Hand-over after the visit to the home and small-business storage customer

They build wall cabinets that store solar power. They want a sealed prismatic lithium iron phosphate (LFP) cell, about 2,000,000 a year. Sixteen go in series, and together they must store at least 7 kWh when new.

Their pack is already tooled, so these sizes are fixed:
- Each station takes a body 174 mm wide, 60 mm thick and 140 mm high, standing on its base. The broad faces touch the next cell, and the row is clamped with about 3 kN.
- Flat aluminium busbars are laser-welded to two round poles. These are 16 mm across, 123 mm apart and centred on the thickness, with faces 143.5 mm above the floor and level within 0.3 mm. The welder's clamp presses each pole down with 300 N.
- A gas channel runs above the row, with 10 mm free over the body.

What the cell must do:
- Carry 65 A without a time limit, charging or discharging.
- Weigh no more than 3.5 kg, because fitters load the rows by hand.
- If it fails and makes gas, release it upward at an internal pressure between 0.5 and 1.4 MPa.
- Withstand 1,000 V between its metal body and the next cell. Neither pole may touch the body.
- Pass the UN 38.3 transport tests, including the 50 g shock.
- Work in a dry indoor cabinet at -10 to 50 °C for 15 years. Nobody will service it. A bad cell is swapped whole.

The fuse, contactor and electronics are in their pack.

Price decides this order. They compare us on cost per kWh, and we need a factory cost below 30 euros a cell. Processes and suppliers are open.

# The design

**What the pack leaves us to decide**

The pack fixes the outside, so the work is to fill it. Seven kWh over sixteen cells is 438 Wh each, or 137 Ah at 3.2 V. The mechanical loads are 300 N on a pole, 50 g on the contents, and gas. The 3 kN clamp spread over 174 x 140 mm is only 0.12 MPa, and it helps to hold the broad walls.

**Two wound rolls**

A stack of flat sheets uses the corners best. One positive, one negative and two separators take 0.34 mm, so 54.5 mm of stack means about 320 sheets to cut and place per cell. At this price that loses to winding.

One thick roll would need only two electrode strips, but its rounded ends have a 27 mm radius, and each tab weld would join about 150 foils. Two rolls side by side halve both and hold about 1% more. Each is 170 mm wide, 27.2 mm thick and 123.6 mm high.

Each roll has 38 turns of positive strip: 0.18 mm thick, with LFP on 0.015 mm aluminium foil. A turn is about 330 mm long and the coating 117.6 mm high. Capacity is 2 x 38 x 330 x 117.6 mm x 0.165 mm of coating = 487 cm³. At 2.45 g/cm³ and 0.13 Ah/g that is 155 Ah.

The negative is graphite on 0.01 mm copper foil. It has one turn more and stands 1.5 mm past the positive at each edge, so that no lithium plates there. The separator stands another 1.5 mm past it.

The can is 58.4 mm deep inside. Rolls, tape and bag leave 3.5 mm free. I estimate that the first charge takes half of that, which is still to be tested. The rest is for ageing, and then the clamp takes over.

**Can and lid**

An extruded tube with two ends would need another 0.46 m of gas-tight seam per cell. A deep-drawn can needs only the lid's seam. Drawing wants a soft alloy and round corners, so the can is aluminium 3003: a 1.0 mm base, with walls ironed to 0.7 mm (broad) and 0.8 mm (narrow).

Can and lid together hold about 83 cm³ of metal. In steel of the same thickness they would weigh 430 g more and bring the cell to about 3.5 kg, with no slack left. Thinner steel could recover that, but it carries heat to the floor less well.

The welder's clamp sets the lid's thickness. I take a strip 51 mm wide, simply supported over 58 mm and cut by the 17.6 mm pole hole. The moment is 300 x 58 / 4 = 4,350 N·mm. Taking the collar seat's 2.5 mm for the whole strip, the stress is about 125 MPa against a yield of about 145 MPa. On the same sum a 2 mm lid reaches about 350 MPa. The lid is therefore 3 mm thick, blanked, coined and pierced. A 1.2 mm step on its underside trues the can's mouth for the laser.

**Getting 65 A through the lid**

The busbars are aluminium, but aluminium takes up lithium at the negative's potential. The negative pole is therefore copper below and aluminium above, friction-welded. The joint lies 0.3 mm above the lid's underside, inside a rubber sleeve.

A riveted pole would be simpler to make, but its current would cross a pressed copper-aluminium joint for 15 years. Instead, each pole enters from below, and a glass-filled PPS collar is moulded round it into a 1.5 mm groove. At 300 N the groove's 47 mm² shoulder bears 6.4 MPa. A square seat in the lid stops the collar turning, and a 0.2 mm knurl beside the groove stops the pole.

Under the lid an FKM ring is squeezed from 2.2 to 1.5 mm, or 32%, until the pole's flange stops on a PPS washer. FKM and PPS stand the heat of the collar's mould, and FKM is still elastic at -10 °C.

Each connector is 1.2 mm sheet with two 19 mm wings, together 46 mm². At 65 A that is 1.4 A/mm². The copper tab bundles, 47 mm² together, carry the same. The aluminium bundles have 68 mm².

**Letting gas out**

A spring valve with this vent's 308 mm² opening would need a spring of about 240 N and a seat that stays tight for 15 years. A scored membrane has neither, and it never needs to close again.

The vent is soft aluminium, 0.2 mm thick over a 25 x 14 mm opening, with 0.09 mm left under the score. The score tears at 150 MPa x 0.09 = 13.5 N/mm. The bulged membrane meets its edge at about 0.41 rad, so it opens at 2 x 13.5 x sin 0.41 / 14 = 0.77 MPa. A 6 mm unscored length holds the flap, which rises about 8.6 mm above the body.

**Holding the rolls down at 50 g**

The tabs need 11 mm of height between rolls and lid. A moulded PP insulator spans it with a pad at each end and a slotted basket under the vent, so that the rolls cannot block the gas. Rolls and electrolyte weigh about 2.7 kg, or 1,320 N at 50 g. I estimate the bearing area at 1,550 mm², which gives 0.85 MPa, still to be tested.

**Keeping the can isolated**

A PP bag and a bottom spacer part the rolls from the can. Their holes are staggered, so electrolyte passes but no hole opens straight onto the can's floor. Outside, 0.1 mm PET film covers sides and base, and a 0.5 mm polycarbonate patch covers the lid except at its windows.

**Making and buying**

At two million a year the metal parts are pressed or cold-headed. Only the poles are turned afterwards, for their seal faces and grooves. Plastic parts are injection moulded, ring and plug are compression moulded, and films are die-cut or wound on. Coated foil, separator, adhesive films and electrolyte are bought.

**Order of assembly**

1. Weld the vent into the lid. Add washers, rings and poles from below, then mould both collars. Fit the PP insulator only now, since it would not stand the mould's heat.
2. Wind the rolls, weld their tabs to the loose connectors and tape them. Lay one roll on each side of the upturned lid and weld the connectors to the poles.
3. Fold the rolls together, tape them, add bag and spacer, slide on the can and weld the lid.
4. Bake, fill and form. Press in the rubber plug and weld the cap.
5. Add vent patch, wrap, top patch and base film.

**Check against the brief**

- 7 kWh: met by calculation, 16 x 155 Ah x 3.2 V = 7.9 kWh.
- Body, pole size, pitch and height: met at nominal size (174 x 60 x 140 mm; poles 16 mm across, 123 mm apart, 143.5 mm high). Tolerances are still to be agreed with the customer. Level within 0.3 mm: to be tested; both poles have the same stack of parts.
- 3.5 kg: met at about 3.1 kg (coatings 1.74, foils 0.40, electrolyte 0.5, can and lid 0.23, the rest about 0.2).
- 65 A: to be tested for warming; the cell is rated at 75 A. Charging at 65 A in the cold is not shown: below 0 °C lithium can plate on the graphite. We must measure what current the cell takes at -10 °C, and ask whether the pack can warm the row.
- 300 N: met by calculation, with only 15% in hand at the lid.
- Gas release upward: missed until the pack's end plates and ties are proved or strengthened for it, as the third weak spot below explains.
- Vent opening at 0.5 to 1.4 MPa: to be tested. The 0.77 MPa rests on handbook strengths, and burst tests must set the score's depth.
- 10 mm gas space: met, 8.6 mm used.
- 1,000 V, UN 38.3, -10 to 50 °C and 15 years: to be tested.
- No contact between pole and body: met as drawn, with 0.8 mm of rubber round the pole and 1.5 mm of PPS above its flange.
- 30 euros: not costed, which must be done before release. Winding, the drawn can and pressed parts serve it.

There are four weak spots, and all stay open. The seal's squeeze hangs on a plastic collar. Its creep over 15 years under the ring's steady push must be worked out; if it is too great, the groove must be deeper. Late swelling relies on the pack's clamp, so we must ask how much extra force the row can take. The broad walls rely on it too when gas builds up: at 0.77 MPa they push on the end plates with about 18 kN, far more than the clamp's 3 kN. If the plates give way, the can may split sideways and the live row come apart. The cell cannot cure this alone: a vent that opened at 0.5 MPa, the lowest allowed, would still leave about 12 kN. Before release, the customer must tell us what the plates and ties hold. They must then be proved for the vent's highest opening pressure or strengthened, though the pack is already tooled. At the allowed limit of 1.4 MPa that means about 33 kN. The model does not yet have any such strengthening. The narrow can walls, which nothing supports, bulge for good before the vent opens. By then the cell is scrap, but its gas must still go upward. If burst tests show that these walls or the lid's seam split first, they must be made thicker.

design.py (build123d, millimetres) builds the pieces and their assembly, and ends with product, the parts list, where each made piece names the folder of its shop programs. Its other words: joins: how the copies of a body hold; flexible: thin and springy; order: each copy with the way it comes from, and how far; part_of: the larger machine; in_place: wound, tied or threaded where it sits; yearly: how many are made in a year; spec: the ratings, loads, sizes and flows of such a product; tools: tool points with their payload; fills: oil, gas, sand, potting or vacuum in a vessel, not drawn.

FILE: design.py
"""Prismatic LFP cell, 3.2 V 150 Ah: two flat rolls in a drawn can, under a welded lid with overmoulded poles."""
from math import cos, pi, radians, sin, sqrt, tan

from build123d import *


# Body, over its films
WIDTH, DEPTH, HEIGHT = 174, 60, 140
FILM = 0.1
PATCH_T = 0.5
PATCH_GAP = 0.3  # round collars and vent
TURN_IN, TURN_OVER = 10, 5  # wrap folded under the base, and onto the lid under the patch

# Can
WALL, END_WALL, BASE_T, FLOOR_R = 0.7, 0.8, 1, 1.5  # the walls are ironed down from the base's thickness
CAN_R, BASE_R = 3, 1.8
CAN_W, CAN_D = WIDTH - 2 * FILM, DEPTH - 2 * FILM
ROOM_W, ROOM_D, ROOM_R = CAN_W - 2 * END_WALL, CAN_D - 2 * WALL, CAN_R - WALL
CAN_Z, LID_TOP = 2 * FILM, HEIGHT - PATCH_T - FILM

# Lid
LID_T, SEAT = 3, 0.5  # SEAT: depth of the coined seats, and thickness of vent and cap
STEP, STEP_LEAD, LID_PLAY = 1.2, 0.6, 0.2  # the chamfered step trues the can's mouth
SEAT_PLAY, SEAT_TAPER = 0.04, 20  # vent and cap centre themselves, and leave the laser under a tenth of SEAT
LID_Z = LID_TOP - LID_T
CAN_H = LID_Z + STEP - CAN_Z
CODE_X, CODE_W, CODE_D, CODE_R = 32, 13, 16, 1  # window for the traceability code
MARK_X, MARK_Y, MARK_L, MARK_B = 75, -22, 5, 1.6  # windows beside the poles: a cross and a bar

# Vent, lying across the lid
VENT_L, VENT_W = 28, 17
VENT_LAND, MEMBRANE_T = 1.5, 0.2  # the lid's ledge for vent and patch; the vent within its rim
PORT_L, PORT_W = VENT_L - 2 * VENT_LAND, VENT_W - 2 * VENT_LAND
SCORE_L, SCORE_W, HINGE = 23, 12, 6
SCORE_B, SCORE_FLANK, SCORE_REST = 0.08, 30, 0.09  # a narrow trapezoid

# Fill port
FILL_X, FILL_D, FILL_MOUTH, CAP_D = -32, 3, 5.4, 8
PLUG_D, PLUG_HEAD, PLUG_TIP, PLUG_L, PLUG_LEAD = 3.7, 4.6, 2.4, 5, 1.5  # squeezed 19 %
PLUG_Z = LID_TOP - SEAT - (FILL_MOUTH - PLUG_HEAD) / 2  # its head lies deep in the funnel, clear of the cap

# Terminals
PITCH, POLE_D, POLE_TOP = 123, 16, HEIGHT + 3.5
POLE_CHAMFER = 0.2  # leads the ring on
COLLAR_W, COLLAR_R, COLLAR_H = 24, 3, 3
BOSS_D, BOSS_H, BOSS_R, BLEND, DRAFT = 21, 4.3, 0.7, 0.5, 1
COLLAR_Z = LID_TOP - SEAT
GROOVE_D, GROOVE_W, GROOVE_Z = 14, 1.5, LID_TOP + 1  # the collar locks in here
KNURL_DEPTH = 0.2  # on both sides of the groove: it keeps the pole from turning in its collar
FLANGE_W, FLANGE_R, FLANGE_T = 27, 6, 2.5
POLE_HOLE, SEAL_D, SEAL_T = 17.6, 21, 2.2
STOP_T, SEAL_ROOM = 1.5, 24.2  # in the stop washer the ring is squeezed 32 % and fills 82 %
POLE_Z = LID_Z - STOP_T - FLANGE_T
BOND_Z = LID_Z + 0.3  # copper meets aluminium inside the ring's sleeve

# Lower insulator
PLATE_T, PAD_H, PAD_W, BASKET_W, PAD_WALL, PAD_DRAFT = 1.5, 9.5, 9.5, 28, 1.4, 3
FILL_ROOM, FLANGE_PLAY, RIB_T, RIB_H, KEY_H = 6, 0.6, 0.9, 6, 2.3
GRID_L, GRID_W, GRID_PITCH, GRID_N = 12, 4, 8, 6  # slots in the basket's floor, and windows in its walls
WINDOW_L, DRAIN_D, KEY_PITCH = 6, 3, 38
PEGS, PEG_D, PEG_H, PEG_PLAY = [(-20, 20), (20, 20)], 3, 0.7, 0.2  # both on one side, so that it fits one way
PLATE_Z = LID_Z - PLATE_T

# Bag, spacer and tapes
BAG_W, BAG_D, BAG_R, BAG_CORNER = 170.6, 55, 1, 2.5  # inside sizes
SPACER_W, SPACER_D, SPACER_T, SPACER_HOLE = 169, 55, 0.5, 4
BAG_GRID, SPACER_GRID = (25, 28, 6, 2), (25, 28, 5, 2)  # pitches and counts: each covers the other's holes
BAND_W, BAND_HEIGHTS, TAPE_W = 20, (20, 90), 22
TAB_TAPE_W, TAPE_LAP, TAPE_LEG = 34, 16, 23
BAG_Z = CAN_Z + BASE_T + SPACER_T
BAG_H = PLATE_Z - BAG_Z

# Rolls: the spiral turns are drawn as closed, interleaved bands of the same volume
TURNS, BANDS = 38, 5  # the negative has one turn more; the dry rolls leave 7 % of the can's depth to swell into
POSITIVE_T, NEGATIVE_T, SEPARATOR_T = 0.18, 0.12, 0.02  # coated on both faces
AL_FOIL, CU_FOIL = 0.015, 0.01
ROLL_W, EYE, OVERHANG = 170, 1, 1.5
ROLL_Z = BAG_Z + FILM
ROLL_H = PLATE_Z - PAD_H - ROLL_Z
NEGATIVE_H, POSITIVE_H = ROLL_H - 2 * OVERHANG, ROLL_H - 4 * OVERHANG
POSITIVE_BAND = TURNS * POSITIVE_T / BANDS
NEGATIVE_BAND = (TURNS + 1) * NEGATIVE_T / (BANDS + 1)
SEPARATOR_BAND = (TURNS + 2) * SEPARATOR_T / (BANDS + 1)
BAND_PITCH = POSITIVE_BAND + NEGATIVE_BAND + 2 * SEPARATOR_BAND
NEGATIVE_RADII = [EYE / 2 + SEPARATOR_BAND + k * BAND_PITCH for k in range(BANDS + 1)]
POSITIVE_RADII = [r + NEGATIVE_BAND + SEPARATOR_BAND for r in NEGATIVE_RADII[:-1]]
ROLL_R = NEGATIVE_RADII[-1] + NEGATIVE_BAND + SEPARATOR_BAND
ROLL_FLAT = ROLL_W - 2 * ROLL_R

# Tabs and connectors
TAB_X, TAB_W, TAB_LAP = 32, 30, 14
FOLD_Y, FOLD_R, FOLD_SLOPE = 10, 0.6, 7  # opened out, the fold lets its roll lie flat beside the lid
AL_BUNDLE, CU_BUNDLE = 2 * TURNS * AL_FOIL, 2 * (TURNS + 1) * CU_FOIL
LINK_T, LINK_D, LINK_SLOT, LINK_R = 1.2, 48, 10, 2
LINK_PAD, LINK_REACH = FLANGE_W / 2, PITCH / 2 - TAB_X + TAB_W / 2
LINK_Z = POLE_Z - LINK_T

# Ratings: the vent is the cell's only safeguard; fuse, cut-off and earth belong to the pack
VOLTS, AMPS = 3.2, 75  # standard current, half the capacity an hour
LFP_G_CM3, LFP_AH_G, GRAPHITE_G_CM3, GRAPHITE_AH_G = 2.45, 0.13, 1.6, 0.34  # calendered coatings; the negative takes 14 % more
TURN_L = 2 * ROLL_FLAT + pi * (ROLL_R + EYE / 2)
CAPACITY_AH = 2 * TURNS * TURN_L * POSITIVE_H * (POSITIVE_T - AL_FOIL) / 1000 * LFP_G_CM3 * LFP_AH_G  # 155 when new
SCORE_MPA, FLOW_MPA, HARDENING = 150, 165, 0.25  # the coined score's strength; the annealed membrane's flow curve
TEAR_N_MM = SCORE_MPA * SCORE_REST
STRETCH = (TEAR_N_MM / MEMBRANE_T / FLOW_MPA) ** (1 / HARDENING)  # the membrane bulges until its pull tears the score
BURST_MPA = 2 * TEAR_N_MM * sin(sqrt(6 * STRETCH)) / PORT_W  # 0.8


def can_form(grow, top):
    """The can's outside as a solid, larger by grow all round."""
    with BuildPart() as form:
        with BuildSketch(Plane.XY.offset(-grow)):
            RectangleRounded(CAN_W + 2 * grow, CAN_D + 2 * grow, CAN_R + grow)
        extrude(amount=top + grow)
        fillet(form.edges().group_by(Axis.Z)[0], BASE_R + grow)
    return form.part


def can_room():
    with BuildPart() as room:
        with BuildSketch(Plane.XY.offset(BASE_T)):
            RectangleRounded(ROOM_W, ROOM_D, ROOM_R)
        extrude(amount=CAN_H - BASE_T)
        fillet(room.edges().group_by(Axis.Z)[0], FLOOR_R)
    return room.part


def make_can():
    with BuildPart() as can:
        add(can_form(0, CAN_H))
        add(can_room(), mode=Mode.SUBTRACT)
    return can.part


def make_wrap():
    """Adhesive PET film, wound round the can and folded under its base and onto the lid."""
    top = LID_TOP - CAN_Z
    with BuildPart() as wrap:
        add(can_form(FILM, top + FILM))
        add(can_form(0, top), mode=Mode.SUBTRACT)
        for z, fold in ((-FILM, TURN_IN), (top, TURN_OVER)):
            with BuildSketch(Plane.XY.offset(z)):
                RectangleRounded(WIDTH - 2 * fold, DEPTH - 2 * fold, CAN_R)
        extrude(amount=FILM, mode=Mode.SUBTRACT)
    return wrap.part


def make_base_film():
    with BuildPart() as film:
        with BuildSketch():
            RectangleRounded(CAN_W - 2 * BASE_R, CAN_D - 2 * BASE_R, CAN_R)
        extrude(amount=FILM)
    return film.part


def make_top_patch():
    with BuildPart() as patch:
        with BuildSketch():
            RectangleRounded(CAN_W, CAN_D, CAN_R)
            with GridLocations(PITCH, 0, 2, 1):
                RectangleRounded(COLLAR_W + 2 * PATCH_GAP, COLLAR_W + 2 * PATCH_GAP, COLLAR_R, mode=Mode.SUBTRACT)
            SlotOverall(VENT_L + 2 * PATCH_GAP, VENT_W + 2 * PATCH_GAP, rotation=90, mode=Mode.SUBTRACT)
            with Locations((CODE_X, 0)):
                RectangleRounded(CODE_W, CODE_D, CODE_R, mode=Mode.SUBTRACT)
            with Locations((-MARK_X, MARK_Y), (MARK_X, MARK_Y)):
                Rectangle(MARK_L, MARK_B, mode=Mode.SUBTRACT)
            with Locations((-MARK_X, MARK_Y)):
                Rectangle(MARK_B, MARK_L, mode=Mode.SUBTRACT)
        extrude(amount=PATCH_T)
    return patch.part


def coined_lid(rim=0):
    """The lid plate with its recesses, before it is pierced and its rim is trimmed off."""
    with BuildPart() as lid:
        with BuildSketch():  # the step that seats in the can's mouth
            RectangleRounded(ROOM_W - LID_PLAY, ROOM_D - LID_PLAY, ROOM_R)
        extrude(amount=STEP)
        chamfer(lid.edges().group_by(Axis.Z)[0], STEP_LEAD)
        with BuildSketch(Plane.XY.offset(STEP)):
            RectangleRounded(CAN_W + 2 * rim, CAN_D + 2 * rim, CAN_R + rim)
        extrude(amount=LID_T - STEP)
        with BuildSketch(Plane.XY.offset(LID_T)):
            with GridLocations(PITCH, 0, 2, 1):  # square seats keep the collars from turning
                RectangleRounded(COLLAR_W, COLLAR_W, COLLAR_R)
            with Locations((CODE_X, 0)):
                RectangleRounded(CODE_W, CODE_D, CODE_R)
        extrude(amount=-SEAT, mode=Mode.SUBTRACT)
        with BuildSketch(Plane.XY.offset(LID_T)):  # the cap's seat
            with Locations((FILL_X, 0)):
                Circle(CAP_D / 2)
        extrude(amount=-SEAT, taper=SEAT_TAPER, mode=Mode.SUBTRACT)
        with BuildSketch(Plane.XY.offset(LID_T - SEAT)):  # the fill port's funnel
            with Locations((FILL_X, 0)):
                Circle(FILL_MOUTH / 2)
        extrude(amount=(FILL_D - FILL_MOUTH) / 2, taper=45, mode=Mode.SUBTRACT)
        with BuildSketch():  # the vent's seat
            SlotOverall(VENT_L, VENT_W, rotation=90)
        extrude(amount=SEAT, taper=SEAT_TAPER, mode=Mode.SUBTRACT)
        with BuildSketch():  # pits for the lower insulator's pegs
            with Locations(PEGS):
                Circle((PEG_D + PEG_PLAY) / 2)
        extrude(amount=PEG_H + PEG_PLAY, mode=Mode.SUBTRACT)
    return lid.part


def make_lid():
    with BuildPart() as lid:
        add(coined_lid())
        with BuildSketch():
            SlotOverall(PORT_L, PORT_W, rotation=90)
            with GridLocations(PITCH, 0, 2, 1):
                Circle(POLE_HOLE / 2)
            with Locations((FILL_X, 0)):
                Circle(FILL_D / 2)
        extrude(amount=LID_T, mode=Mode.SUBTRACT)
    return lid.part


def vent_score():
    """The groove round the flap, broken by its hinge."""
    with BuildPart() as score:
        for side, mode in ((1, Mode.ADD), (-1, Mode.SUBTRACT)):
            with BuildSketch(Plane.XY.offset(SCORE_REST)):
                SlotOverall(SCORE_L + side * SCORE_B, SCORE_W + side * SCORE_B, rotation=90)
            extrude(amount=MEMBRANE_T, taper=-side * SCORE_FLANK, mode=mode)
        with Locations((SCORE_W / 2, 0)):
            Box(HINGE, HINGE, HINGE, mode=Mode.SUBTRACT)
    return score.part


def make_vent():
    with BuildPart() as vent:
        with BuildSketch():
            SlotOverall(VENT_L - SEAT_PLAY, VENT_W - SEAT_PLAY, rotation=90)
        extrude(amount=SEAT, taper=SEAT_TAPER)
        with BuildSketch(Plane.XY.offset(SEAT)):
            SlotOverall(PORT_L, PORT_W, rotation=90)
        extrude(amount=MEMBRANE_T - SEAT, taper=SEAT_TAPER, mode=Mode.SUBTRACT)
        add(vent_score(), mode=Mode.SUBTRACT)
    return vent.part


def make_vent_patch():
    with BuildPart() as patch:
        with BuildSketch():
            SlotOverall(VENT_L, VENT_W, rotation=90)
        extrude(amount=FILM)
    return patch.part


def make_fill_plug():
    """Drawn free; it is squeezed into the fill port and keeps electrolyte off the cap's seam."""
    cone = (PLUG_HEAD - PLUG_D) / 2
    with BuildPart() as plug:
        with BuildSketch(Plane.XZ):
            Polygon((0, 0), (0, -PLUG_L), (PLUG_TIP / 2, -PLUG_L), (PLUG_D / 2, PLUG_LEAD - PLUG_L),
                    (PLUG_D / 2, -cone), (PLUG_HEAD / 2, 0), align=None)
        revolve()
    return plug.part


def make_fill_cap():
    with BuildPart() as cap:
        with BuildSketch():
            Circle((CAP_D - SEAT_PLAY) / 2)
        extrude(amount=SEAT, taper=SEAT_TAPER)
    return cap.part


def make_positive_pole():  # the knurl is drawn plain
    with BuildPart() as pole:
        with BuildSketch():
            RectangleRounded(FLANGE_W, FLANGE_W, FLANGE_R)
        extrude(amount=FLANGE_T)
        with BuildSketch():
            Circle(POLE_D / 2)
        extrude(amount=POLE_TOP - POLE_Z)
        chamfer(pole.edges().group_by(Axis.Z)[-1], POLE_CHAMFER)
        with BuildSketch(Plane.XY.offset(GROOVE_Z - POLE_Z)):
            Circle(POLE_D / 2)
            Circle(GROOVE_D / 2, mode=Mode.SUBTRACT)
        extrude(amount=GROOVE_W, mode=Mode.SUBTRACT)
    return pole.part


def make_negative_foot():
    """The negative pole has the positive's shape: copper below the bond line."""
    with BuildPart() as foot:
        add(make_positive_pole())
        split(bisect_by=Plane.XY.offset(BOND_Z - POLE_Z), keep=Keep.BOTTOM)
    return foot.part


def make_negative_head():
    """Aluminium above the bond line, so that an aluminium busbar can be welded on."""
    with BuildPart() as head:
        add(make_positive_pole())
        split(bisect_by=Plane.XY.offset(BOND_Z - POLE_Z), keep=Keep.TOP)
    return head.part


def make_seal_ring():
    """Drawn free; z = 0 is the face that bears on the lid."""
    with BuildPart() as ring:
        with BuildSketch():
            Circle(SEAL_D / 2)
        extrude(amount=-SEAL_T)
        with BuildSketch():
            Circle(POLE_HOLE / 2)
        extrude(amount=LID_T - SEAT)
        Hole(POLE_D / 2)
    return ring.part


def make_stop_washer():
    """Lies between pole flange and lid and sets the ring's squeeze; it bears the collar mould's heat."""
    with BuildPart() as washer:
        with BuildSketch():
            RectangleRounded(FLANGE_W, FLANGE_W, FLANGE_R)
            Circle(SEAL_ROOM / 2, mode=Mode.SUBTRACT)
        extrude(amount=STOP_T)
    return washer.part


def make_collar():
    with BuildPart() as collar:
        with BuildSketch():
            RectangleRounded(COLLAR_W, COLLAR_W, COLLAR_R)
        extrude(amount=SEAT)
        extrude(collar.faces().sort_by(Axis.Z)[-1], amount=COLLAR_H - SEAT, taper=DRAFT)
        fillet(collar.edges().group_by(Axis.Z)[-1], BLEND)
        with BuildSketch(Plane.XY.offset(COLLAR_H)):
            Circle(BOSS_D / 2)
        extrude(amount=BOSS_H - COLLAR_H, taper=DRAFT)
        fillet(collar.edges().group_by(Axis.Z)[-1], BOSS_R)
        fillet(collar.faces().filter_by(Plane.XY).sort_by(Axis.Z)[1].inner_wires()[0].edges(), BLEND)
        Hole(POLE_D / 2)
        with BuildSketch(Plane.XY.offset(GROOVE_Z - COLLAR_Z)):  # fills the pole's groove
            Circle(POLE_D / 2)
            Circle(GROOVE_D / 2, mode=Mode.SUBTRACT)
        extrude(amount=GROOVE_W)
    return collar.part


def insulator_wells():
    """The hollows of the two end pads and of the basket, open toward the lid."""
    with BuildPart() as wells:
        with BuildSketch(Plane.XY.offset(PLATE_T)):
            RectangleRounded(BASKET_W - 2 * PAD_WALL, BAG_D - 2 * PAD_WALL, PAD_WALL)
            with GridLocations(BAG_W - PAD_W, 0, 2, 1):
                RectangleRounded(PAD_W - 2 * PAD_WALL, BAG_D - 2 * PAD_WALL, PAD_WALL)
        extrude(amount=-PAD_H, taper=PAD_DRAFT)
        fillet(wells.edges().group_by(Axis.Z)[0], BLEND)
    return wells.part


def make_lower_insulator():
    """Holds the rolls down by a flat pad at each end and a basket under the vent; z = 0 is the plate's underside."""
    bay, window = (BAG_W - BASKET_W) / 2 - PAD_W, FLANGE_W + 2 * FLANGE_PLAY
    with BuildPart() as plate:
        with BuildSketch() as outline:
            RectangleRounded(BAG_W, BAG_D, BAG_CORNER)
        extrude(amount=PLATE_T)
        extrude(outline.sketch, amount=-PAD_H, taper=DRAFT / 2)
        with BuildSketch(Plane.XZ):  # open to both sides, for the tabs
            with GridLocations(BASKET_W + bay, 0, 2, 1):
                Trapezoid(bay + 2 * PAD_H * tan(radians(PAD_DRAFT)), PAD_H, 90 - PAD_DRAFT, align=(Align.CENTER, Align.MAX))
        extrude(amount=BAG_D, both=True, mode=Mode.SUBTRACT)
        fillet(plate.edges().group_by(Axis.Z)[0], BLEND)
        add(insulator_wells(), mode=Mode.SUBTRACT)
        with BuildSketch(Plane.XY.offset(PLATE_T - PAD_H)):  # ribs carry the basket's floor, and end well below the vent
            with GridLocations(0, GRID_PITCH, 1, GRID_N - 1):
                Rectangle(BASKET_W - 2 * PAD_WALL, RIB_T)
        extrude(amount=RIB_H, taper=DRAFT / 2)
        with BuildSketch():  # gas reaches the vent from the rolls' ends and from both bays; the pads drain
            with GridLocations(0, GRID_PITCH, 1, GRID_N):
                SlotOverall(GRID_L, GRID_W)
            with GridLocations(BASKET_W, GRID_PITCH, 2, GRID_N):
                Rectangle(WINDOW_L, GRID_W)
            with GridLocations(BAG_W - PAD_W, ROLL_R, 2, 3):
                Circle(DRAIN_D / 2)
        extrude(amount=-PAD_H, taper=-DRAFT / 2, mode=Mode.SUBTRACT)
        with BuildSketch():  # the connectors trap it by these keys
            with GridLocations(PITCH, KEY_PITCH, 2, 2):
                Rectangle(FLANGE_W - FLANGE_R, RIB_T)
        extrude(amount=-KEY_H, taper=DRAFT)
        with BuildSketch(Plane.XY.offset(PLATE_T)):
            with Locations(PEGS):
                Circle(PEG_D / 2)
        extrude(amount=PEG_H, taper=PAD_DRAFT)
        with BuildSketch():  # it passes over the flanges once the collars are moulded
            with GridLocations(PITCH, 0, 2, 1):
                RectangleRounded(window, window, FLANGE_R)
            with Locations((FILL_X, 0)):
                Circle(FILL_ROOM / 2)
        extrude(amount=PLATE_T, mode=Mode.SUBTRACT)
    return plate.part


def make_connector():
    """A pad under the pole, and a wing over each roll."""
    with BuildPart() as link:
        with BuildSketch() as outline:
            with Locations((-LINK_PAD, 0)):
                Rectangle(LINK_PAD + LINK_REACH, LINK_D, align=(Align.MIN, Align.CENTER))
            with Locations((LINK_PAD, 0)):
                Rectangle(LINK_REACH, LINK_SLOT, align=(Align.MIN, Align.CENTER), mode=Mode.SUBTRACT)
            fillet(outline.vertices(), LINK_R)
        extrude(amount=LINK_T)
    return link.part


def make_weld_tape():
    with BuildPart() as tape:
        with BuildSketch():
            RectangleRounded(TAPE_W, TAPE_W, LINK_R)
        extrude(amount=FILM)
    return tape.part


def bands(radii, thickness):
    """An electrode's turns, seen along the roll's axis."""
    with BuildSketch() as turns:
        for r in reversed(radii):
            SlotCenterToCenter(ROLL_FLAT, 2 * (r + thickness))
            SlotCenterToCenter(ROLL_FLAT, 2 * r, mode=Mode.SUBTRACT)
    return turns.sketch


def hairpin(radius, thickness, lap, leg):
    """A fold about the origin, of this inner radius: a level lap above, and a leg that slopes away below."""
    middle = radius + thickness / 2
    with BuildSketch() as fold:
        with BuildLine():
            Line((lap, middle), (0, middle))
            turn = CenterArc((0, 0), middle, 90, 180 - FOLD_SLOPE)
            PolarLine(turn @ 1, leg, -FOLD_SLOPE)
        trace(line_width=thickness)
    return fold.sketch


def electrode(radii, thickness, height, tab_x, bundle):
    """Coated foil with a bare tab at each half turn; the tabs gather over the roll's middle, run outward and fold back."""
    turns, reach = bands(radii, thickness), radii[-1] + thickness
    fold, slope = Vector(-FOLD_Y, LINK_Z - ROLL_Z - bundle - FOLD_R), radians(FOLD_SLOPE)
    root = fold.Y - FOLD_R / cos(slope) - (FOLD_Y + reach) * tan(slope)
    neck = [fold + Vector(FOLD_Y, -FOLD_R - t).rotate(Axis.Z, -FOLD_SLOPE) for t in (0, bundle)]
    with BuildPart() as foil:
        with BuildSketch(Plane.XY.offset(ROLL_H / 2)):
            add(turns)
        extrude(amount=height / 2, both=True)
        with BuildSketch(Plane.XY.offset(root)):
            add(turns)
            with Locations((tab_x, 0)):
                Rectangle(TAB_W, 2 * ROLL_R, mode=Mode.INTERSECT)
        extrude(amount=(ROLL_H + height) / 2 - root)
        with BuildSketch(Plane.YZ.offset(tab_x)):  # fan and bundle of foils as one solid
            Polygon((-reach, root), (reach, root), *neck, align=None)
            with Locations(fold):
                add(hairpin(FOLD_R, bundle, TAB_LAP, FOLD_Y))
        extrude(amount=TAB_W / 2, both=True)
    return foil.part


def make_positive_electrode():
    return electrode(POSITIVE_RADII, POSITIVE_BAND, POSITIVE_H, -TAB_X, AL_BUNDLE)


def make_negative_electrode():
    return electrode(NEGATIVE_RADII, NEGATIVE_BAND, NEGATIVE_H, TAB_X, CU_BUNDLE)


def make_rear_positive_electrode():
    return mirror(make_positive_electrode(), Plane.XZ)


def make_rear_negative_electrode():
    return mirror(make_negative_electrode(), Plane.XZ)


def make_tab_tape():
    """Stuck over a tab's weld, bundle and root, and folded with them; the origin is the fold's centre."""
    with BuildPart() as tape:
        with BuildSketch(Plane.YZ):
            add(hairpin(FOLD_R - FILM, FILM, TAPE_LAP, TAPE_LEG))
        extrude(amount=TAB_TAPE_W / 2, both=True)
    return tape.part


def make_separator():  # a roll's two strips as one piece, lying together at their lower edges
    with BuildPart() as film:
        with BuildSketch():
            add(bands([EYE / 2], ROLL_R - EYE / 2))
        extrude(amount=ROLL_H)
        with BuildSketch(Plane.XY.offset(OVERHANG)):
            add(bands(NEGATIVE_RADII, NEGATIVE_BAND))
        with BuildSketch(Plane.XY.offset(2 * OVERHANG)):
            add(bands(POSITIVE_RADII, POSITIVE_BAND))
        extrude(amount=ROLL_H, mode=Mode.SUBTRACT)
    return film.part


def make_roll_tape():
    with BuildPart() as tape:
        with BuildSketch():
            RectangleRounded(ROLL_W + 2 * FILM, 4 * ROLL_R + 2 * FILM, ROLL_R + FILM)
            RectangleRounded(ROLL_W, 4 * ROLL_R, ROLL_R, mode=Mode.SUBTRACT)
        extrude(amount=BAND_W)
    return tape.part


def make_bag():
    """A cross of film, folded up on its four sides."""
    with BuildPart() as bag:
        for plane, span, length in ((Plane.YZ, BAG_D, BAG_W), (Plane.XZ, BAG_W, BAG_D)):
            with BuildSketch(plane):
                with Locations((0, BAG_H)):
                    RectangleRounded(span + 2 * FILM, 2 * BAG_H, BAG_R + FILM)
                    RectangleRounded(span, 2 * (BAG_H - FILM), BAG_R, mode=Mode.SUBTRACT)
                Rectangle(2 * span, 2 * BAG_H, mode=Mode.INTERSECT)
            extrude(amount=length / 2 - BAG_CORNER, both=True)
        with GridLocations(*BAG_GRID):  # electrolyte reaches the rolls from below
            Hole(SPACER_HOLE / 2)
    return bag.part


def make_spacer():
    with BuildPart() as spacer:
        with BuildSketch():
            RectangleRounded(SPACER_W, SPACER_D, CAN_R)
            with GridLocations(*SPACER_GRID):
                Circle(SPACER_HOLE / 2, mode=Mode.SUBTRACT)
        extrude(amount=SPACER_T)
    return spacer.part


if __name__ == "__main__":
    PLUS, MINUS = -PITCH / 2, PITCH / 2
    front, rear = (Location((0, y, ROLL_Z)) for y in (-ROLL_R, ROLL_R))
    folds = [Location((x, side * (ROLL_R + FOLD_Y), LINK_Z - bundle - FOLD_R), (0, 0, turn))
             for x, bundle in ((-TAB_X, AL_BUNDLE), (TAB_X, CU_BUNDLE)) for side, turn in ((-1, 0), (1, 180))]
    collar, connector, ring, washer = make_collar(), make_connector(), make_seal_ring(), make_stop_washer()
    separator, roll_tape, weld_tape, tab_tape = make_separator(), make_roll_tape(), make_weld_tape(), make_tab_tape()
    assembly = Compound(children=[
        Location((0, 0, CAN_Z)) * make_can(),  # Can-1
        Location((0, 0, LID_Z)) * make_lid(),  # Lid plate-1
        Location((0, 0, LID_Z)) * make_vent(),  # Burst vent-1
        Location((0, 0, LID_TOP)) * make_vent_patch(),  # Vent patch-1
        Location((0, 0, PLATE_Z)) * make_lower_insulator(),  # Lower insulator-1
        *[Location((x, 0, LID_Z)) * ring for x in (PLUS, MINUS)],  # Seal ring
        *[Location((x, 0, LID_Z - STOP_T)) * washer for x in (PLUS, MINUS)],  # Stop washer
        Location((PLUS, 0, POLE_Z)) * make_positive_pole(),  # Positive pole-1
        Location((MINUS, 0, POLE_Z)) * make_negative_foot(),  # Negative pole foot-1
        Location((MINUS, 0, POLE_Z)) * make_negative_head(),  # Negative pole head-1
        Location((PLUS, 0, COLLAR_Z)) * collar,  # Positive collar-1
        Location((MINUS, 0, COLLAR_Z)) * collar,  # Negative collar-1
        Location((PLUS, 0, LINK_Z)) * connector,  # Positive connector-1
        Location((MINUS, 0, LINK_Z), (0, 0, 180)) * connector,  # Negative connector-1
        *[Location((x, 0, LINK_Z - FILM)) * weld_tape for x in (PLUS, MINUS)],  # Weld tape
        *[place * separator for place in (front, rear)],  # Separator
        front * make_positive_electrode(),  # Positive electrode-1
        front * make_negative_electrode(),  # Negative electrode-1
        rear * make_rear_positive_electrode(),  # Rear positive electrode-1
        rear * make_rear_negative_electrode(),  # Rear negative electrode-1
        *[place * tab_tape for place in folds],  # Tab tape
        *[Location((0, 0, z)) * roll_tape for z in BAND_HEIGHTS],  # Roll tape
        Location((0, 0, BAG_Z)) * make_bag(),  # Insulating bag-1
        Location((0, 0, CAN_Z + BASE_T)) * make_spacer(),  # Bottom spacer-1
        Location((FILL_X, 0, PLUG_Z)) * make_fill_plug(),  # Fill plug-1
        Location((FILL_X, 0, LID_TOP), (180, 0, 0)) * make_fill_cap(),  # Fill cap-1
        Location((0, 0, CAN_Z)) * make_wrap(),  # Outer wrap-1
        Location((0, 0, 0)) * make_base_film(),  # Base film-1
        Location((0, 0, LID_TOP + FILM)) * make_top_patch(),  # Top patch-1
    ])

ABOVE, BELOW = {"from": [0, 0, 1], "travel": 20}, {"from": [0, 0, -1], "travel": 20}
TABS = [("Positive electrode-1", "Positive connector-1"), ("Rear positive electrode-1", "Positive connector-1"),
        ("Negative electrode-1", "Negative connector-1"), ("Rear negative electrode-1", "Negative connector-1")]
product = {
    "name": "Prismatic LFP cell 3.2 V 150 Ah",
    "yearly": 2000000,
    "part_of": "battery pack",
    "pieces": {
        "Can": {"folder": "can", "material": "aluminium 3003-H14", "finish": "aluminium"},
        "Lid plate": {"folder": "lid", "material": "aluminium 3003-H14", "finish": "aluminium"},
        "Burst vent": {"folder": "vent", "material": "aluminium 1050-H14", "finish": "aluminium"},
        "Vent patch": {"folder": "vent_patch", "material": "PET", "finish": "#c0c3c3 plastic"},
        "Lower insulator": {"folder": "lower_insulator", "material": "PP", "finish": "white plastic"},
        "Seal ring": {"folder": "seal_ring", "material": "rubber FKM", "finish": "black rubber"},
        "Stop washer": {"folder": "stop_washer", "material": "PPS-GF40", "finish": "black plastic"},
        "Positive pole": {"folder": "positive_pole", "material": "aluminium 1050-H14", "finish": "aluminium"},
        "Negative pole foot": {"folder": "negative_foot", "material": "copper ETP", "finish": "copper"},
        "Negative pole head": {"folder": "negative_head", "material": "aluminium 1050-H14", "finish": "aluminium"},
        "Positive collar": {"folder": "collar", "material": "PPS-GF40", "finish": "#f5dc78 plastic"},
        "Negative collar": {"folder": "collar", "material": "PPS-GF40", "finish": "black plastic"},
        "Positive connector": {"folder": "positive_connector", "material": "aluminium 1050-H14", "finish": "aluminium"},
        "Negative connector": {"folder": "negative_connector", "material": "copper ETP", "finish": "copper"},
        "Weld tape": {"folder": "weld_tape", "material": "polyimide film", "finish": "#c8861e plastic"},
        "Tab tape": {"folder": "tab_tape", "material": "PET", "finish": "green plastic"},
        "Separator": {"folder": "separator", "material": "insulation winding", "finish": "white plastic"},  # porous PP film
        "Positive electrode": {"folder": "positive_electrode", "material": "aluminium winding", "finish": "aluminium"},  # foil coated black with LFP, bare only at the tabs
        "Negative electrode": {"folder": "negative_electrode", "material": "copper winding", "finish": "copper"},  # foil coated black with graphite, bare only at the tabs
        "Rear positive electrode": {"folder": "rear_positive_electrode", "material": "aluminium winding", "finish": "aluminium"},
        "Rear negative electrode": {"folder": "rear_negative_electrode", "material": "copper winding", "finish": "copper"},
        "Roll tape": {"folder": "roll_tape", "material": "insulation winding", "finish": "green plastic"},  # adhesive PET film
        "Insulating bag": {"folder": "bag", "material": "PP", "finish": "white plastic", "flexible": True},
        "Bottom spacer": {"folder": "spacer", "material": "PP", "finish": "white plastic"},
        "Fill plug": {"folder": "fill_plug", "material": "rubber EPDM", "finish": "black rubber"},
        "Fill cap": {"folder": "fill_cap", "material": "aluminium 3003-H14", "finish": "aluminium"},
        "Outer wrap": {"folder": "wrap", "material": "insulation winding", "finish": "#1239a8 plastic", "flexible": True},  # adhesive PET film
        "Base film": {"folder": "base_film", "material": "PET", "finish": "#1239a8 plastic"},
        "Top patch": {"folder": "top_patch", "material": "PC", "finish": "#35393a plastic"},
    },
    "joins": [
        # laser welds
        ["Lid plate-1", "Can-1", "weld"], ["Burst vent-1", "Lid plate-1", "weld"], ["Fill cap-1", "Lid plate-1", "weld"],
        ["Positive connector-1", "Positive pole-1", "weld"], ["Negative connector-1", "Negative pole foot-1", "weld"],
        # rotary friction weld of two oversize blanks, without melting; the pole is turned afterwards
        ["Negative pole head-1", "Negative pole foot-1", "weld"],
        # ultrasonic welds of the tabs, without melting
        *[[foil, link, "weld"] for foil, link in TABS],
        # hot-tool welds
        ["Insulating bag-1", "Lower insulator-1", "weld"], ["Bottom spacer-1", "Insulating bag-1", "weld"],
        ["Positive collar-1", "Positive pole-1", "overmould"], ["Positive collar-1", "Lid plate-1", "overmould"],
        ["Negative collar-1", "Negative pole head-1", "overmould"], ["Negative collar-1", "Lid plate-1", "overmould"],
        ["Fill plug-1", "Lid plate-1", "press"],
        # self-adhesive films
        *[[f"Roll tape-{k}", f"Separator-{n}", "glue"] for k in (1, 2) for n in (1, 2)],
        *[[f"Tab tape-{n}", foil, "glue"] for n, (foil, _) in enumerate(TABS, 1)],
        ["Weld tape-1", "Positive connector-1", "glue"], ["Weld tape-2", "Negative connector-1", "glue"],
        ["Vent patch-1", "Lid plate-1", "glue"], ["Top patch-1", "Lid plate-1", "glue"], ["Top patch-1", "Outer wrap-1", "glue"],
        ["Outer wrap-1", "Can-1", "glue"], ["Outer wrap-1", "Lid plate-1", "glue"], ["Base film-1", "Outer wrap-1", "glue"],
    ],
    "order": [
        {"group": "negative pole", "steps": [{"put": ["Negative pole foot-1"]}, {"put": ["Negative pole head-1"], **ABOVE}]},
        {"group": "rolls", "steps": [  # they lie flat and apart, tabs toward each other, but are drawn folded
            {"put": ["Separator-1"]},  # each roll's separators and electrodes are wound together
            {"put": ["Negative electrode-1"], "in_place": "wound"},
            {"put": ["Positive electrode-1"], "in_place": "wound"},
            {"put": ["Separator-2"], "from": [0, 1, 0], "travel": 20},
            {"put": ["Rear negative electrode-1"], "in_place": "wound"},
            {"put": ["Rear positive electrode-1"], "in_place": "wound"},
            {"put": ["Positive connector-1", "Negative connector-1"], **ABOVE},  # still loose, between horn and anvil
            {"put": ["Tab tape-1", "Tab tape-2"], "from": [-1, 0, 0], "travel": 80},
            {"put": ["Tab tape-3", "Tab tape-4"], "from": [1, 0, 0], "travel": 80}]},
        {"put": ["Lid plate-1"]},
        {"put": ["Burst vent-1"], **BELOW},
        {"put": ["Stop washer-1", "Stop washer-2"], **BELOW},
        {"put": ["Seal ring-1", "Seal ring-2"], **BELOW},
        {"put": ["Positive pole-1"], **BELOW},
        {"put": ["@negative pole"], **BELOW},
        {"put": ["Positive collar-1", "Negative collar-1"], **ABOVE},  # not pushed on, but moulded in place while the rings are squeezed
        {"put": ["Lower insulator-1"], **BELOW},  # on the cooled lid, which lies upside down
        {"put": ["@rolls"], **BELOW},  # one on each side of the lid; the laser welds the connectors between them
        {"put": ["Weld tape-1", "Weld tape-2"], "from": [0, -1, 0], "travel": 50},
        {"put": ["Roll tape-1", "Roll tape-2"], "in_place": "wound"},  # only now are the rolls folded together
        {"put": ["Insulating bag-1"], **BELOW, "travel": HEIGHT},  # folded up round the rolls
        {"put": ["Bottom spacer-1"], **BELOW},
        {"put": ["Can-1"], **BELOW, "travel": HEIGHT + 5},
        {"put": ["Fill plug-1"], **ABOVE},  # after baking, filling and formation
        {"put": ["Fill cap-1"], **ABOVE},
        {"put": ["Vent patch-1"], **ABOVE},
        {"put": ["Outer wrap-1"], "in_place": "wound"},
        {"put": ["Top patch-1"], **ABOVE},
        {"put": ["Base film-1"], **BELOW},
    ],
    "fills": [{"in": "Can-1", "of": "LiPF6 carbonate electrolyte", "litres": 0.05}],  # only what stands free; 0.35 l more is in the rolls' pores
    "spec": {
        "grams": 3100,
        "size": [WIDTH, DEPTH, POLE_TOP], "volts": VOLTS, "amps": AMPS, "hz": 0, "ka": 4, "watts_lost": 3, "cooling": "AN",
        "celsius": [-20, 60],
        "loads": [{"on": pole, "newtons": 300, "way": [0, 0, -1]} for pole in ("Positive pole-1", "Negative pole head-1")],  # the busbar welder's clamp
        # no standard fixes these faces: they are named by their own sizes
        "mates": [["Positive pole-1", "busbar weld face 16"], ["Negative pole head-1", "busbar weld face 16"], ["Outer wrap-1", "prismatic 150"]],
        # swapped with the pack switched off; the poles themselves always carry 3.2 V
        "swap": {"pull": [0, 0, 1], "grip": "Outer wrap-1", "release": "cut the busbars and loosen the pack's clamp", "live": False, "tools": True},
    },
}
